**500 A knife-blade fuse link, size NH3**

**Who needs it**
- Utilities and switchboard builders who protect low-voltage cables.
- An electrician swaps it with a standard puller handle, often on a live board, and must see at once which link has blown.

**Electrical**
- 500 A, 500 V AC, 50 Hz, class gG to IEC 60269: holds 625 A, opens at 800 A within the conventional time.
- Breaks 120 kA.
- Loses at most 48 W at 500 A.
- At least 14 mm creepage and 8 mm clearance between the ends.

**Must fit (IEC 60269-2)**
- Base jaws: blades 6 ±0.2 mm thick, at least 32 mm high, in one plane, 150 ±2.5 mm overall.
- Base clips: body with end fittings at most 75 mm long while intact, 75 mm wide, and 76 mm front to back without the lugs. Its back is at most 15 mm beyond the blades' entry edge.
- Puller: two lugs, 62 ±2.5 mm apart inside, seats 60 ±0.8 mm from the entry edge. Each is 9.5 mm tall, with a head 10 mm wide on a neck 6 mm wide and 2.5 mm high.

**Use**
- Withdrawal force: 400 N, shared by the lugs.
- Mass: at most 1.2 kg, for one hand at arm's length.
- Intact or blown must be readable from the front, by a mark at least 5 mm across, and from the upper end, by a sign at least 5 mm high. It needs no supply and can't be reset.
- 20 years indoors in closed switchgear, in air up to 40 °C, without attention.

**Business**
- 60,000 a year.
- Factory cost: at most 9 euros.
- Processes and suppliers are open.

## Design

**What the link must survive**

For years it is a 500 A conductor that may waste 48 W, so its hot resistance may be 48 / 500² = 0.19 milliohm. For a few milliseconds it is a switch that must put out an arc at 120 kA. Afterwards it is an insulator. Once in its life it is also pulled out with 400 N, 200 N on each lug.

The standard fixes the blades, the lugs and the space between them. I can choose what holds the ends apart, what melts and how the result is shown.

**A ceramic tube between two live plates**

The body is a square steatite tube filled with quartz sand, closed by a metal plate at each end. A moulded plastic tube is cheaper to shape, but it can char where the arc reaches it, and char conducts. Alumina is stronger, but the body takes about 147 cm³ of ceramic, so it would add some 150 g to a link that I declare at 1.05 kg. That uses up the 1.2 kg limit.

The body is 71 mm square outside, with a 54 x 53 mm cavity. Three walls are 8.5 mm thick and the front one is 9.5 mm, because it holds the indicator. The back lies 14.5 mm beyond the entry edge. One per cent of firing scatter on the 35.5 mm half-width adds 0.36 mm, which leaves 0.14 mm to the 15 mm limit.

Tie rods from plate to plate would short the two ends. Instead, four hardened 4 x 16 mm screws at each end cut straight into 3.6 mm holes in the fired ceramic, without inserts. Opposite screws share a through hole, and their tips stay 35 mm apart. Each 0.1 MPa inside loads a screw with about 65 N (2,580 mm² of cavity, four screws). The real pressure is still unknown.

**Plates that are also the lugs**

Each end plate is 2 mm aluminium 5052-H32 with the puller's lug in its outline. Steel would form a magnetic ring round 500 A of alternating current and heat up. The 6 x 2 mm neck carries 200 N at 17 MPa. The flats under the head, 0.8 mm a side after the corner radii, bear 62 MPa.

Milling 120,000 plates a year at two minutes each would take 4,000 hours, so they are stamped. A shallow panel and a rib are coined in.

**Blades and feet from stock**

Inside, the current must spread from a 6 mm blade to several strips. Cutting blade and foot from one copper block takes 46 x 40 x 47 mm, about 0.78 kg an end. At roughly 9 euros a kilogram, two blocks cost more than the whole link may.

So the blade is sawn from round-edged bar and brazed into a blanked 4 mm foot. The blade's 180 mm² carries 2.8 A/mm². A 2.9 mm deep socket gives the braze more than 300 mm² and leaves an unbroken 1.1 mm floor, so the strips have a whole face to be welded to. Blade and foot are silver-plated together after brazing, for a contact that lasts in the jaws. Two M4 screws draw each foot against its plate.

**Four strips that melt in two ways**

The elements are 0.2 mm copper strips, 24 mm wide. Two strips of 48 mm would carry the same current, but they are wider than the 46 mm foot and would cover its screws. Four of 24 mm fit the 29 mm between the screw holes, with sand between them.

Each strip has six rows of eight necks, 0.6 mm wide. One row across all four strips is 4 x 8 x 0.6 x 0.2 = 3.84 mm², or 130 A/mm² at 500 A. In a short circuit all rows melt together and make six arcs in series, so each has to hold about 118 V of the 707 V peak.

A slow overload at 800 A would have to heat plain copper to its melting point. A band of tin between the middle rows melts near 230 °C and dissolves the copper beside it. I estimate 185 °C there at 625 A.

Two V-folds in each strip take up heat growth and length errors, which would otherwise load the necks.

**One wire, two signals**

Separate indicators for the front and the end would need two triggers. Here one folded stainless leaf on the upper plate does both jobs. A 0.2 mm nichrome wire, in parallel with the strips, holds it shut. At 48 W the link drops about 0.1 V, which drives only 0.04 A through some 2 ohms. When the strips open, the wire takes the current and melts.

The leaf then rises and lifts a red flag 7 mm, out of a 5.5 mm window in the front wall. The flag is PBT, so the plate's potential is not brought down to the window. Its shoulders stop under the plate.

**What 60,000 a year asks of the shapes**

- Body: die-pressed along its axis, window drilled before firing, ends ground. Every other opening runs lengthwise.
- Plates, feet, strips, leaf and plug: press tools, so each starts as sheet of one thickness.
- Gaskets: soft aramid paper, cut by a steel-rule die.
- Flag: moulded flat, 1.2 mm thick, without undercuts.
- Wire: cut from the spool and bent.

Corner screws, blade screws, tin solder and 0.15 litre of sand are bought.

**Closing it in order**

1. Braze each blade into its foot, then plate the pair. Melt tin into the loose strips.
2. Hold both blades in one plane in a jig. Weld on the inner strips, then the outer ones; all tabs point outward for the electrodes. Braze the wire to the lower foot.
3. Screw on the lower plate with its gasket, slide the body over and drive the lower corner screws.
4. Rivet the leaf to the upper plate with the flag hooked on. Thread the wire through gasket and plate, lower them and drive the screws.
5. Press the leaf shut, pull the wire taut, bend it over and weld it.
6. Shake in sand through a 7 mm hole in the lower plate and close it with a swaged brass plug.

**Check against the brief**

- Class gG, 625 and 800 A: to be tested. The tin's temperature is an estimate.
- 120 kA at 500 V: to be tested. Only breaking tests can settle the neck pattern and the pressure on plates and screws.
- Loss, 48 W: to be tested. I estimate 32 W and declare 43 W.
- Creepage and clearance: met as built, 35 mm between screw tips against 14 and 8 mm. Insulation after breaking is to be tested.
- Blades: met, 6 x 32 mm (6 ±0.2, at least 32) and 150 mm overall (±2.5), set in one plane by the jig. The bar is ordered with no minus tolerance on its 32 mm.
- Envelope: met, except for the back, which is to be confirmed. It is 73 mm over the blade screws' heads (limit 75), 71 mm wide (75), 74.5 mm from the back to the lugs' seats (76). The back, at 14.5 mm, or 14.9 mm with firing scatter, isn't yet shown to keep within 15 mm, as the one per cent is a guess and the jig errs too. Either the ceramic's maker confirms the tolerance, or the jig must locate the body by its back, with the plates' corner holes widened to suit.
- Lugs: met, 63 mm apart inside (62 ±2.5), seats at 60 mm (±0.8) with 0.2 mm of play on the blade, 9.5 mm tall, head 10 mm, neck 6 x 2.5 mm. They are live, so the puller must be insulated.
- Withdrawal, 400 N: to be tested. The lug's shoulders bear 62 MPa. A jaw that drags at the blade's tip also tips the foot and loads each M4 screw with about 290 N. That couple goes on into the corner screws, whose hold in the ceramic is untried.
- Mass, 1.2 kg: met, declared 1.05 kg. Ceramic 0.40, copper 0.27, sand 0.25 and the rest 0.08 make about 1.0 kg.
- Front mark: met when intact, 5.5 mm against 5 mm. When blown, the flag has risen 7 mm and clears the window by 0.7 mm. A rise of 6.5 mm would clear it by only 0.2 mm, and 1% scatter over half the body's length is 0.3 mm, so a sliver of red could stay in view. The leaf has less force left at the greater height, so this is to be worked out against the flag's friction, then tested.
- End sign: 6.6 mm above the plate at the stop, against 5 mm. Whether the leaf always lifts the flag that far is to be tested. It then stands outside the 75 mm length, which the brief allows only after operation.
- No supply, no reset: met. The leaf stores its own force, and with the wire gone nothing can hold it shut again.
- 20 years: to be tested, above all the leaf's force when warm. Its stress and relaxation, in 40 °C air plus the link's own heat, need a sum first.
- Cost, 9 euros: not costed. Stamped plates, brazed stock and screws without inserts serve it, but quotes for 60,000 a year must settle it.

One more open question and one trade-off remain. The screws' torque and pull-out in fired ceramic need trials on real bodies before release; if they fail, the screw or its hole must change. The leaf is too weak to work a monitoring switch.

design.py (build123d, millimetres) builds the pieces and their assembly, and ends with product, the parts list, where each made piece names the folder of its shop programs. Its other words: bodies: what moves as one, the first standing still; joins: how the copies of a body hold; joints: a tree, each at 0 in the pose drawn; flexible: thin and springy; stops: copies that meet at the end of a range; springs: their two ends; order: each copy with the way it comes from, and how far; show: about six seconds of the product at work; stands: false if it is held, hung or bolted down; mounted: what a wall, door or bench holds; set: formed after fitting; part_of: the larger machine; yearly: how many are made in a year; spec: the ratings, loads, sizes and flows of such a product; aside: pushed off its place meanwhile; tools: tool points with their payload; fills: oil, gas, sand, potting or vacuum in a vessel, not drawn.

FILE: design.py
"""NH3 knife-blade fuse link, gG 500 A, 500 V, with top and centre indicator."""
from math import radians, sqrt, tan

from build123d import *


# Blades, to IEC 60269-2 size NH3: they go into the jaws of the base
LENGTH, BLADE_W, BLADE_T, BLADE_L = 150, 32, 6, 46
BLADE_SETBACK = 14.5  # entry edge to the back of the body; the standard's 15 at most, less the scatter of firing
ENTRY_ANGLE, ENTRY_LAND = 30, 2  # lead-in for the jaws
# Gripping lugs, to IEC 60269-2 size NH3: they go into the puller handle
LUG_SEAT, LUG_H, HEAD_W, NECK_W, NECK_H = 60, 9.5, 10, 6, 2.5
LUG_GAP = 63  # 65 between the lugs' middles; the standard takes 62 +-2.5 inside
SEAT_W, SEAT_ROOT_W, LUG_R = 22, 24, 0.8
RIB_L, RIB_W, RIB_R, RIB_H = 12, 3, 0.5, 0.5  # the rib runs out through the lug's tip

# Body
BODY_W, BODY_R, BODY_EDGE, WINDOW_D = 71, 6.5, 0.5, 5.5
CAVITY_W, CAVITY_L, CAVITY_R = 54, 53, 18  # the front wall is thicker, for the channel
CHANNEL_W, CHANNEL_T, CHANNEL_R, CHANNEL_Y = 9, 2, 0.8, -31.8
SCREW_PITCH = 53
PILOT_D, PILOT_MOUTH_D = 3.6, 5  # only the crests of the hardened screws bite, well under the ground face

# End plates and gaskets
PLATE_W, PLATE_R, PLATE_T = 69.5, 6, 2
PANEL_W, PANEL_L, PANEL_R, PANEL_H = 48, 41, 8, 0.4  # outline of the stiffening panel
BLADE_PLAY, BLADE_SCREW_PITCH = 0.2, 33
CORNER_HOLE_D, BLADE_HOLE_D = 5, 4.5
FLAG_SLOT_W, FLAG_SLOT_L, FLAG_SLOT_R = 6, 5, 1
PEG_PITCH, PEG_Y = 18, -26.5
PEG_D, PEG_H, PEG_HEAD_D = 2.5, 0.8, 3.5
WIRE_HOLE_D, FILL_D, FILL_AT = 1.6, 7, (10, -21)
GASKET_T, GASKET_SQUEEZE, SEAL_LAND = 0.5, 0.08, 3.8  # the land is the least clamped width, behind the flag
FLAP_W, FLAP_L = 8, 4
PLUG_D, PLUG_T, PLUG_H, PLUG_R, FLANGE_D, FLANGE_R = 6.7, 0.4, 4.8, 0.8, 9.5, 0.3
BEAD_R, BEAD_H, BEAD_STOCK = 0.9, 0.4, 0.7

# Feet and elements
FOOT_W, FOOT_L, FOOT_R, FOOT_T, BRAZE_GAP, BRAZE_BEVEL = 46, 40, 14, 4, 0.05, 0.7
STRIPS, STRIP_PITCH, STRIP_W, STRIP_T, STRIP_R, TAB_L = 4, 8.5, 24, 0.2, 0.4, 6.5
NECKS, NECK_HOLE_D, ROWS, ROW_FIRST, ROW_PITCH = 8, 2.4, 6, 3, 8.5  # necks of 0.6, 3.84 mm2 a row in all
TROUGH_L, TROUGH_W, TROUGH_H = 21.5, 1.5, 0.6  # the tin lies along all necks of both middle rows
VEE_H = 2  # expansion folds, which keep heat growth and length tolerance off the necks

# Indicator
LEAF_T, LEAF_W, LEAF_L = 0.12, 8, 5.1
FOLD_R, FOLD_ANGLE, KNEE_R, KNEE_RUN = 0.7, 175, 0.5, 1.55
BOW_R, BOW_ANGLE, BOW_RUN, BOW_Y = 15, 15, 0.2, -23.1  # both legs bow under the wire's pull and are straight when slack
FOLD_FREE = 12  # degrees that the fold opens when slack
BASE_W, BASE_L, BASE_R, PEG_PLAY, EYELET_D = 23, 5, 1, 0.2, 0.6
TONGUE_W, TONGUE_L, TONGUE_DROP, TONGUE_Y = 2.6, 3.5, 0.7, -29.5
FLAG_W, FLAG_T, STEM_W, FLAG_COVER, FLAG_LEAD = 8, 1.2, 5, 0.8, 0.6
EYE_W, EYE_H, EYE_BAR, EYE_FLARE = 3, 0.5, 1.2, 30
STROKE = 7  # lifts the flag 0.7 clear of the window, more than the scatter of firing
WIRE_D, WIRE_Y, WIRE_R, WIRE_TAIL = 0.2, -25.5, 0.3, 3

# Screws: thread, length, head, rim height, head height
CORNER_SCREW = 4, 16, 9.4, 0.8, 2.5  # JIS B 1122 truss head, driven straight into the ceramic, shank
BLADE_SCREW = 4, 6, 7, 1.7, 2.6  # JIS B 1111 pan head, flush with the foot, shank

MID = LENGTH / 2
PLATE_Z = LUG_GAP / 2
FACE_Z = PLATE_Z + PLATE_T
FOOT_Z = PLATE_Z + PANEL_H - FOOT_T
BODY_L = LUG_GAP - 2 * (GASKET_T - GASKET_SQUEEZE)
ENTRY_Y = BODY_W / 2 - BLADE_SETBACK
BLADE_Y = ENTRY_Y - BLADE_W / 2
ENTRY_L = (BLADE_T - ENTRY_LAND) / 2 / tan(radians(ENTRY_ANGLE))
SEAT_Y = ENTRY_Y - LUG_SEAT
CAVITY_Y = (CAVITY_W - CAVITY_L) / 2
WALL_Y = CAVITY_Y - CAVITY_L / 2
SEAL_Y = WALL_Y - BODY_EDGE - SEAL_LAND
FLAG_SLOT_Y = SEAL_Y - FLAG_SLOT_L / 2
WIRE_HOLE_Y = WIRE_Y - (WIRE_HOLE_D - WIRE_D) / 2  # the wire bears on the hole's back
SOCKET_H = FOOT_Z + FOOT_T - (MID - BLADE_L)
VEE_Y = ROW_FIRST + 1.5 * ROW_PITCH
FLOOR_Z = -WINDOW_D / 2 - FLAG_COVER
HOOK_Z = FACE_Z + LEAF_T - 2 * KNEE_R - TONGUE_DROP
ANCHOR_Y = BLADE_Y - (FOOT_L + WIRE_D) / 2

CORNERS = [(i * SCREW_PITCH / 2, j * SCREW_PITCH / 2) for i in (-1, 1) for j in (-1, 1)]
BLADE_SCREWS = [(i * BLADE_SCREW_PITCH / 2, 0) for i in (-1, 1)]
PEGS = [(i * PEG_PITCH / 2, PEG_Y) for i in (-1, 1)]
HOLE_XS = [(i / NECKS - 0.5) * STRIP_W for i in range(NECKS + 1)]
ROW_YS = [i * (ROW_FIRST + j * ROW_PITCH) for i in (-1, 1) for j in range(ROWS // 2)]
STRIP_HALF = [  # y, z of the corners of the strip's middle line
    (VEE_Y - VEE_H, STRIP_T / 2), (VEE_Y, STRIP_T / 2 + VEE_H), (VEE_Y + VEE_H, STRIP_T / 2),
    (FOOT_Z - STRIP_T / 2, STRIP_T / 2), (FOOT_Z - STRIP_T / 2, TAB_L)]
LEAF_BENDS = [  # radius, angle, run
    (BOW_R, BOW_ANGLE, BOW_RUN), (FOLD_R, FOLD_ANGLE, BOW_RUN), (BOW_R, BOW_ANGLE, KNEE_RUN),
    (KNEE_R, 180 - FOLD_ANGLE - 2 * BOW_ANGLE, LEAF_L), (KNEE_R, 90, TONGUE_DROP), (KNEE_R, -90, TONGUE_L)]
WIRE_PATH = [(ANCHOR_Y, -FOOT_Z - WIRE_TAIL), (ANCHOR_Y, -FOOT_Z), (WIRE_Y, BODY_L / 2), (WIRE_Y, FACE_Z + 2 * LEAF_T + WIRE_D / 2)]
PLATE_HALF = [  # x, y, radius
    (HEAD_W / 2, SEAT_Y - LUG_H, LUG_R), (HEAD_W / 2, SEAT_Y - NECK_H, LUG_R),
    (NECK_W / 2, SEAT_Y - NECK_H, LUG_R / 2), (NECK_W / 2, SEAT_Y, LUG_R / 2),
    (SEAT_W / 2, SEAT_Y, LUG_R), (SEAT_ROOT_W / 2, -PLATE_W / 2, LUG_R),
    (PLATE_W / 2, -PLATE_W / 2, PLATE_R), (PLATE_W / 2, PLATE_W / 2, PLATE_R)]
PLATE_OUTLINE = PLATE_HALF + [(-x, y, r) for x, y, r in reversed(PLATE_HALF)]


def blade_section(play=0):
    """Round-edged bar with its entry edge tapered."""
    with BuildSketch() as section:
        SlotOverall(BLADE_W + 2 * play, BLADE_T + 2 * play, rotation=90)
        side, edge = BLADE_T / 2 + play, BLADE_W / 2 + play
        Polygon((side, -edge), (side, edge - ENTRY_L), (ENTRY_LAND / 2 + play, edge),
                (-ENTRY_LAND / 2 - play, edge), (-side, edge - ENTRY_L), (-side, -edge), align=None, mode=Mode.INTERSECT)
    return section.sketch


def emboss(width, length, radius, height):
    """A pressed pad with walls at 45 degrees, by the sizes of its flat top."""
    with BuildPart() as pad:
        with BuildSketch():
            RectangleRounded(width + 2 * height, length + 2 * height, radius + height)
        extrude(amount=height, taper=45)
    return pad.part


def make_body(length=BODY_L):
    stock = (length - BODY_L) / 2
    with BuildPart() as body:
        with BuildSketch():
            RectangleRounded(BODY_W, BODY_W, BODY_R)
            with Locations((0, CAVITY_Y)):
                RectangleRounded(CAVITY_W, CAVITY_L, CAVITY_R, mode=Mode.SUBTRACT)
        extrude(amount=length / 2, both=True)
        chamfer(body.edges().filter_by(Plane.XY), BODY_EDGE + stock)
        with Locations(Plane.XY.offset(length / 2), Plane.YX.offset(length / 2)), Locations(CORNERS):
            CounterSinkHole(PILOT_D / 2, PILOT_MOUTH_D / 2 + stock, length / 2, counter_sink_angle=90)
        with BuildSketch(Plane.XY.offset(FLOOR_Z)), Locations((0, CHANNEL_Y)):  # blind channel; the flag stands on its floor
            RectangleRounded(CHANNEL_W, CHANNEL_T, CHANNEL_R)
        extrude(amount=length, mode=Mode.SUBTRACT)
        with Locations(Plane.XZ.offset(BODY_W / 2)):  # the window opens only into the channel
            CounterSinkHole(WINDOW_D / 2, WINDOW_D / 2 + BODY_EDGE, BODY_W / 2 + CHANNEL_Y, counter_sink_angle=90)
    return body.part


def make_gasket():
    """Soft, uncalendered paper, as cut; the corner screws squeeze it by GASKET_SQUEEZE."""
    with BuildPart() as gasket:
        with BuildSketch():
            RectangleRounded(PLATE_W, PLATE_W, PLATE_R)
            with Locations((0, CAVITY_Y)):
                RectangleRounded(CAVITY_W, CAVITY_L, CAVITY_R, mode=Mode.SUBTRACT)
            with Locations(CORNERS):
                Circle(CORNER_HOLE_D / 2, mode=Mode.SUBTRACT)
            with Locations((0, SEAL_Y)):  # notch for the flag
                Rectangle(CHANNEL_W, CHANNEL_W, align=(Align.CENTER, Align.MAX), mode=Mode.SUBTRACT)
            with Locations((0, WALL_Y)):  # flap that sand and gas press against the plate's wire hole
                Rectangle(FLAP_W, FLAP_L, align=(Align.CENTER, Align.MIN))
            with Locations((0, WIRE_Y)):  # pricked for the wire
                Circle(WIRE_D / 2, mode=Mode.SUBTRACT)
        extrude(amount=GASKET_T)
    return gasket.part


def plate_forms():
    """The panel and the lug's rib, standing on z = 0."""
    return [Pos(0, BLADE_Y) * emboss(PANEL_W, PANEL_L, PANEL_R, PANEL_H), Pos(0, SEAT_Y - LUG_H) * emboss(RIB_W, 2 * RIB_L, RIB_R, RIB_H)]


def end_plate():
    """What both plates share; the inner face is at z = 0."""
    forms, slot = plate_forms(), blade_section(BLADE_PLAY)
    with BuildPart() as plate:
        with BuildSketch() as outline:
            Polygon(*[(x, y) for x, y, _ in PLATE_OUTLINE], align=None)
            for x, y, radius in PLATE_OUTLINE:
                fillet(outline.vertices().sort_by_distance((x, y, 0))[0], radius)
        extrude(amount=PLATE_T)
        with Locations((0, 0, PLATE_T)):
            add(forms)
        add(forms, mode=Mode.SUBTRACT)
        extrude(outline.sketch, amount=PLATE_T + RIB_H, mode=Mode.INTERSECT)
        with BuildSketch():
            with Locations((0, BLADE_Y)):
                add(slot)
            with Locations(CORNERS):
                Circle(CORNER_HOLE_D / 2)
            with Locations(BLADE_SCREWS):
                Circle(BLADE_HOLE_D / 2)
        extrude(amount=PLATE_T + PANEL_H, mode=Mode.SUBTRACT)
    return plate.part


def make_top_plate(head_d=PEG_HEAD_D):
    """With two pegs, half-sheared from the sheet and riveted over the spring to head_d."""
    with BuildPart() as plate:
        add(end_plate())
        with BuildSketch():
            with Locations((0, FLAG_SLOT_Y)):
                RectangleRounded(FLAG_SLOT_W, FLAG_SLOT_L, FLAG_SLOT_R)
            with Locations((0, WIRE_HOLE_Y)):
                Circle(WIRE_HOLE_D / 2)
        extrude(amount=PLATE_T, mode=Mode.SUBTRACT)
        head_h = (PEG_H - LEAF_T) * (PEG_D / head_d) ** 2
        for z, d, height, mode in ((0, PEG_D, PEG_H, Mode.SUBTRACT), (PLATE_T, PEG_D, LEAF_T, Mode.ADD), (PLATE_T + LEAF_T, head_d, head_h, Mode.ADD)):
            with BuildSketch(Plane.XY.offset(z)), Locations(PEGS):
                Circle(d / 2)
            extrude(amount=height, mode=mode)
    return plate.part


def make_bottom_plate():
    with BuildPart() as plate:
        add(end_plate())
        with Locations(FILL_AT):  # sand hole
            Hole(FILL_D / 2)
    return plate.part


def make_contact_blade():
    section = blade_section()
    with BuildPart() as blade:
        extrude(section, amount=BLADE_L)
    return blade.part


def make_blade_foot():
    """The blade stands on the floor of a blind socket, whose bevel takes the braze fillet under the plate's seat."""
    with BuildPart() as foot:
        with BuildSketch(), Locations((0, BLADE_Y)):
            RectangleRounded(FOOT_W, FOOT_L, FOOT_R)
        extrude(amount=FOOT_T)
        with BuildSketch(Plane.XY.offset(FOOT_T)), Locations((0, BLADE_Y)):
            SlotOverall(BLADE_W + 2 * BRAZE_GAP, BLADE_T + 2 * BRAZE_GAP, rotation=90)
        extrude(amount=-SOCKET_H, mode=Mode.SUBTRACT)
        chamfer(foot.faces().sort_by(Axis.Z)[-1].inner_wires()[0].edges(), BRAZE_BEVEL)
        with Locations(BLADE_SCREWS):  # tapped M4
            Hole(BLADE_SCREW[0] / 2)
    return foot.part


def make_fuse_element():
    """Lies along y with its welding tabs and expansion folds up and its solder trough down."""
    trough = emboss(TROUGH_L, TROUGH_W, TROUGH_H, TROUGH_H)
    with BuildPart() as element:
        with BuildLine(Plane.YZ) as path:
            FilletPolyline(*STRIP_HALF[::-1], *[(-y, z) for y, z in STRIP_HALF], radius=STRIP_R + STRIP_T / 2)
        with BuildSketch(Plane((0, *STRIP_HALF[-1]))):
            Rectangle(STRIP_W, STRIP_T)
        sweep(path=path.line)
        add(trough, rotation=(180, 0, 0))
        with Locations((0, 0, STRIP_T)):
            add(trough, rotation=(180, 0, 0), mode=Mode.SUBTRACT)
        with Locations([(x, y) for x in HOLE_XS for y in ROW_YS]):
            Hole(NECK_HOLE_D / 2)
    return element.part


def make_solder_band():
    """Tin as melted into the element's trough."""
    trough = emboss(TROUGH_L, TROUGH_W, TROUGH_H, TROUGH_H)
    with BuildPart() as band, Locations((0, 0, STRIP_T)):
        add(trough, rotation=(180, 0, 0))
    return band.part


def leaf_path(bends=LEAF_BENDS):
    """The leaf's middle line, from the pegs on."""
    with BuildLine(Plane.YZ) as path:
        run = Line((PEG_Y, LEAF_T / 2), (BOW_Y, LEAF_T / 2))
        for radius, angle, length in bends:
            bend = JernArc(run @ 1, run % 1, radius + LEAF_T / 2, angle)
            run = Line(bend @ 1, bend @ 1 + (bend % 1) * length)
    return path.wire()


def make_indicator_spring():
    """Folded leaf as the wire holds it, shut on its own base, which lies on z = 0."""
    path = leaf_path()
    with BuildPart() as spring:
        with BuildSketch(Plane.XZ.offset(-PEG_Y)):
            Rectangle(LEAF_W, LEAF_T, align=(Align.CENTER, Align.MIN))
        sweep(path=path)
        with Locations([(i * (LEAF_W + TONGUE_W) / 2, TONGUE_Y, 0) for i in (-1, 1)]):  # narrowed to the tongue
            Box(LEAF_W, LEAF_W, LEAF_W, align=(Align.CENTER, Align.MAX, Align.CENTER), mode=Mode.SUBTRACT)
        with BuildSketch(), Locations((0, PEG_Y)):
            RectangleRounded(BASE_W, BASE_L, BASE_R)
        extrude(amount=LEAF_T)
        with Locations(PEGS):
            Hole((PEG_D + PEG_PLAY) / 2)
        with Locations((0, WIRE_Y)):
            Hole(EYELET_D / 2)
    return spring.part


def make_flag():
    """Lies along y, from the window's middle, face up; its shoulders stop under the top plate."""
    up, face, sill = (Align.CENTER, Align.MIN), FLAG_T / 2, HOOK_Z - EYE_H
    with BuildPart() as flag:
        with BuildSketch() as outline, Locations((0, FLOOR_Z)):
            Rectangle(FLAG_W, PLATE_Z - STROKE - FLOOR_Z, align=up)
            Rectangle(STEM_W, HOOK_Z + EYE_BAR - FLOOR_Z, align=up)
            chamfer(outline.vertices().group_by(Axis.Y)[0], 2 * FLAG_LEAD)
        extrude(amount=face, both=True)
        with BuildSketch(Plane.YZ):  # the eye flares to the back, where the tongue tilts
            Polygon((HOOK_Z, -face), (HOOK_Z, face), (sill, face), (sill - FLAG_T * tan(radians(EYE_FLARE)), -face), align=None)
        extrude(amount=EYE_W / 2, both=True, mode=Mode.SUBTRACT)
        chamfer(flag.edges().group_by(Axis.Y)[0].sort_by(Axis.Z)[0], FLAG_LEAD)  # leads it into the channel
    return flag.part


def make_indicator_wire(hooked=True):
    """Brazed to the lower foot's edge; its top end is drawn taut, bent over the shut leaf and welded there."""
    *lower, (y, z) = WIRE_PATH
    tail = [(y, z), (y - WIRE_TAIL, z)] if hooked else [(y, z + WIRE_TAIL)]
    with BuildPart() as wire:
        with BuildLine(Plane.YZ) as path:
            FilletPolyline(*lower, *tail, radius=WIRE_R)
        with BuildSketch(Plane((0, *WIRE_PATH[0]))):
            Circle(WIRE_D / 2)
        sweep(path=path.line)
    return wire.part


def make_fill_plug(beaded=True):
    """Drawn cup; its flange seats on the plate, and a bead is then swaged out behind it."""
    depth = PLUG_H if beaded else PLUG_H + BEAD_STOCK
    bead_z = PLUG_H - PLATE_T - sqrt(BEAD_H * (2 * BEAD_R - BEAD_H))
    with BuildPart() as plug:
        with BuildSketch(Plane.XZ):
            for wall, mode in ((0, Mode.ADD), (PLUG_T, Mode.SUBTRACT)):
                radius, rim, floor = PLUG_D / 2 - wall, PLUG_H + wall, PLUG_H + wall - depth
                with BuildSketch(mode=mode) as half:
                    Polygon((0, floor), (radius, floor), (radius, rim), (FLANGE_D / 2, rim), (FLANGE_D / 2, rim + PLUG_T), (0, rim + PLUG_T), align=None)
                    fillet(half.vertices().sort_by_distance((radius, floor, 0))[0], PLUG_R + PLUG_T - wall)
                    fillet(half.vertices().sort_by_distance((radius, rim, 0))[0], FLANGE_R + wall)
                    if beaded:
                        with Locations((FILL_D / 2 + BEAD_H - BEAD_R, bead_z)):
                            Circle(BEAD_R - wall)
        revolve()
    return plug.part


def pan_screw(d, length, head_d, rim_h, head_h):
    """Domed head with a cross recess."""
    with BuildPart() as screw:
        with BuildSketch(Plane.XZ):
            with BuildLine():
                Polyline((0, head_h), (0, -length), (0.4 * d, -length), (d / 2, 0.2 * d - length), (d / 2, 0), (head_d / 2, 0), (head_d / 2, rim_h))
                TangentArc((0, head_h), (head_d / 2, rim_h), tangent=(1, 0))
            make_face()
        revolve()
        fillet(screw.edges().filter_by(Plane.XY).sort_by(Axis.Z)[-1], 0.8 * rim_h)
        with BuildSketch(Plane.XZ, Plane.YZ):
            Polygon((-d / 8, head_h - d / 2), (d / 8, head_h - d / 2), (d / 2, head_h), (-d / 2, head_h), align=None)
        extrude(amount=d / 10, both=True, mode=Mode.SUBTRACT)
    return screw.part


def make_corner_screw():
    return pan_screw(*CORNER_SCREW)


def make_blade_screw():
    return pan_screw(*BLADE_SCREW)


if __name__ == "__main__":
    top, bottom = ends = Pos(0, 0, MID), Pos(0, 0, MID) * Rot(0, 180, 0)
    strip_ys = [(k - (STRIPS - 1) / 2) * STRIP_PITCH for k in range(STRIPS)]
    strips = [Pos(0, BLADE_Y + y, MID) * Rot(90 if y < 0 else -90, 0, 0) for y in strip_ys]  # tabs outward, for the electrodes
    gasket, blade, foot, element, band = make_gasket(), make_contact_blade(), make_blade_foot(), make_fuse_element(), make_solder_band()
    corner_screw, blade_screw = make_corner_screw(), make_blade_screw()
    assembly = Compound(children=[
        top * make_body(),  # Body-1
        top * Pos(0, 0, PLATE_Z) * make_top_plate(),  # Top plate-1
        bottom * Pos(0, 0, PLATE_Z) * make_bottom_plate(),  # Bottom plate-1
        *[end * Pos(0, 0, (BODY_L - GASKET_SQUEEZE) / 2) * gasket for end in ends],  # Gasket
        *[end * Pos(0, BLADE_Y, MID - BLADE_L) * blade for end in ends],  # Contact blade
        *[end * Pos(0, 0, FOOT_Z) * foot for end in ends],  # Blade foot
        *[place * element for place in strips],  # Fuse element
        *[place * band for place in strips],  # Solder band
        top * Pos(0, 0, FACE_Z) * make_indicator_spring(),  # Indicator spring-1
        top * Pos(0, CHANNEL_Y, 0) * Rot(90, 0, 0) * make_flag(),  # Flag-1
        top * make_indicator_wire(),  # Indicator wire-1
        bottom * Pos(*FILL_AT, FACE_Z - PLUG_H) * make_fill_plug(),  # Fill plug-1
        *[end * Pos(x, y, FACE_Z) * corner_screw for end in ends for x, y in CORNERS],  # Corner screw
        *[end * Pos(x, y, FACE_Z + PANEL_H) * blade_screw for end in ends for x, y in BLADE_SCREWS],  # Blade screw
    ])

UP, DOWN, FRONT, BACK = [0, 0, 1], [0, 0, -1], [0, -1, 0], [0, 1, 0]
product = {
    "name": "NH3 fuse link, gG 500 A",
    "yearly": 60000,
    "pieces": {
        "Body": {"folder": "body", "material": "ceramic steatite", "finish": "#dcdad0 ceramic"},
        "Top plate": {"folder": "top_plate", "material": "aluminium 5052-H32", "finish": "aluminium", "set": True},
        "Bottom plate": {"folder": "bottom_plate", "material": "aluminium 5052-H32", "finish": "aluminium"},
        "Gasket": {"folder": "gasket", "material": "aramid paper", "finish": "#77786e paper"},
        "Contact blade": {"folder": "contact_blade", "material": "copper ETP", "finish": "silver"},
        "Blade foot": {"folder": "blade_foot", "material": "copper ETP", "finish": "silver"},
        "Fuse element": {"folder": "fuse_element", "material": "copper ETP", "finish": "copper"},
        "Indicator spring": {"folder": "indicator_spring", "material": "stainless spring steel 301", "finish": "stainless steel", "flexible": True},
        "Flag": {"folder": "flag", "material": "PBT-GF30 V0", "finish": "#9a2a1c plastic"},
        "Indicator wire": {"folder": "indicator_wire", "material": "nichrome", "finish": "stainless steel", "flexible": True, "set": True},
        "Fill plug": {"folder": "fill_plug", "material": "brass C260", "finish": "tin", "set": True},
        "Solder band": {"bought": "tin solder Sn99Cu1, 0.2 g", "material": "tin solder", "finish": "tin", "grams": 0.2},
        "Corner screw": {"bought": "tapping screw JIS B 1122 4 x 16, truss head, hardened", "material": "steel", "finish": "zinc steel",
                         "threads": [{"male": True, "d": CORNER_SCREW[0], "pitch": -1.6, "from": [0, 0, 0], "to": [0, 0, -CORNER_SCREW[1]]}]},
        "Blade screw": {"bought": "machine screw JIS B 1111 M4 x 6, pan head", "material": "steel", "finish": "zinc steel",
                        "threads": [{"male": True, "d": BLADE_SCREW[0], "pitch": 0.7, "from": [0, 0, 0], "to": [0, 0, -BLADE_SCREW[1]]}]},
    },
    "bodies": {"link": ["Body-1"], "flag": ["Flag-1"]},
    "joins": [
        *[[f"Contact blade-{n}", f"Blade foot-{n}", "solder"] for n in (1, 2)],  # silver-brazed by induction, held square; flux vents beside the blade's taper
        *[[f"Fuse element-{k + 1}", f"Blade foot-{n}", "weld"] for k in range(STRIPS) for n in (1, 2)],  # resistance spot welds, made with offset electrodes
        *[[f"Solder band-{k + 1}", f"Fuse element-{k + 1}", "solder"] for k in range(STRIPS)],
        ["Top plate-1", "Indicator spring-1", "stake"],
        ["Indicator wire-1", "Indicator spring-1", "weld"],  # laser spot
        ["Indicator wire-1", "Blade foot-2", "solder"],  # resistance-brazed with silver
        ["Fill plug-1", "Bottom plate-1", "stake"],
    ],
    "joints": [{"name": "flag", "type": "slide", "on": "link", "moves": "flag", "at": [0, CHANNEL_Y, MID], "axis": UP, "range": [0, STROKE]}],
    "springs": [{"copy": "Indicator spring-1", "from": ["link", [0, PEG_Y - BASE_L / 2, MID + FACE_Z]], "to": ["flag", [0, CHANNEL_Y, MID + HOOK_Z]]}],
    "stops": [{"joint": "flag", "at": 0, "between": ["Flag-1", "Body-1"]}, {"joint": "flag", "at": STROKE, "between": ["Flag-1", "Top plate-1"]}],
    "fills": [{"in": "Body-1", "of": "quartz sand", "litres": 0.15}],
    "order": [
        *[{"group": f"end {n}", "steps": [{"put": [f"Blade foot-{n}"]}, {"put": [f"Contact blade-{n}"], "from": way, "travel": 10}]} for n, way in ((1, UP), (2, DOWN))],
        *[{"group": f"strip {k}", "steps": [{"put": [f"Fuse element-{k}"]}, {"put": [f"Solder band-{k}"], "from": way, "travel": 10}]}
          for k, way in enumerate((FRONT, FRONT, BACK, BACK), 1)],  # tinned loose, lying level
        {"put": ["@end 2"]},  # a jig holds both blades in one plane, and later the body to them, until the last screw is tight
        {"put": ["@strip 2"], "from": FRONT, "travel": 30},
        {"put": ["@end 1"], "from": UP, "travel": 20},
        *[{"put": [f"@strip {k}"], "from": way, "travel": 30} for k, way in ((3, BACK), (1, FRONT), (4, BACK))],
        {"put": ["Indicator wire-1"], "from": FRONT, "travel": 30},  # with a leader, which is cut off after the top weld
        {"put": ["Bottom plate-1"], "from": DOWN, "travel": 60},
        {"put": ["Blade screw-3", "Blade screw-4"], "from": DOWN, "travel": 60},
        {"put": ["Gasket-2"], "from": UP, "travel": 120},
        {"put": ["Body-1"], "from": UP, "travel": 120},
        {"put": [f"Corner screw-{n}" for n in (5, 6, 7, 8)], "from": DOWN, "travel": 60},
        {"put": ["Gasket-1"], "from": UP, "travel": 60},
        {"group": "lid", "steps": [
            {"put": ["Top plate-1"]},
            {"put": ["Flag-1"], "from": DOWN, "travel": 10},
            {"put": ["Indicator spring-1"], "path": [[0, 0, 3], [0, 5, 0], [0, 0, 10]], "aside": {"Flag-1": [0, 0, 3]}}]},  # tongue into the raised flag's eye, then down on the pegs
        {"put": ["@lid"], "from": UP, "travel": 120},  # the leader is threaded through gasket and lid in the open, and drawn up as they go down
        {"put": ["Blade screw-1", "Blade screw-2", *[f"Corner screw-{n}" for n in (1, 2, 3, 4)]], "from": UP, "travel": 60},
        {"put": ["Fill plug-1"], "from": DOWN, "travel": 50},  # after the wire is welded and the sand is shaken in
    ],
    "show": [{"move": {"flag": 0}, "seconds": 1.5}, {"move": {"flag": STROKE}, "seconds": 1.5}, {"move": {"flag": STROKE}, "seconds": 3}],
    "stands": False,
    "mounted": ["Contact blade-1", "Contact blade-2"],  # gripped by the sprung jaws of the base
    "part_of": "NH3 fuse base",
    "spec": {
        "mates": [["Contact blade-1", "NH3 fuse", [0, ENTRY_Y, MID], UP]],
        "swap": {"pull": FRONT, "grip": "Top plate-1", "live": True, "tools": True},
        "volts": 500, "amps": 500, "hz": 50, "ka": 120, "watts_lost": 43, "grams": 1050,
        "loads": [{"on": plate, "newtons": 200, "way": FRONT, "at": [0, SEAT_Y - NECK_H, MID + i * (PLATE_Z + PLATE_T / 2)]}
                  for plate, i in (("Top plate-1", 1), ("Bottom plate-1", -1))],  # the puller draws 400 N on the two lugs
        "size": [BODY_W, BLADE_SETBACK + LUG_SEAT + LUG_H, LENGTH],
    },
}
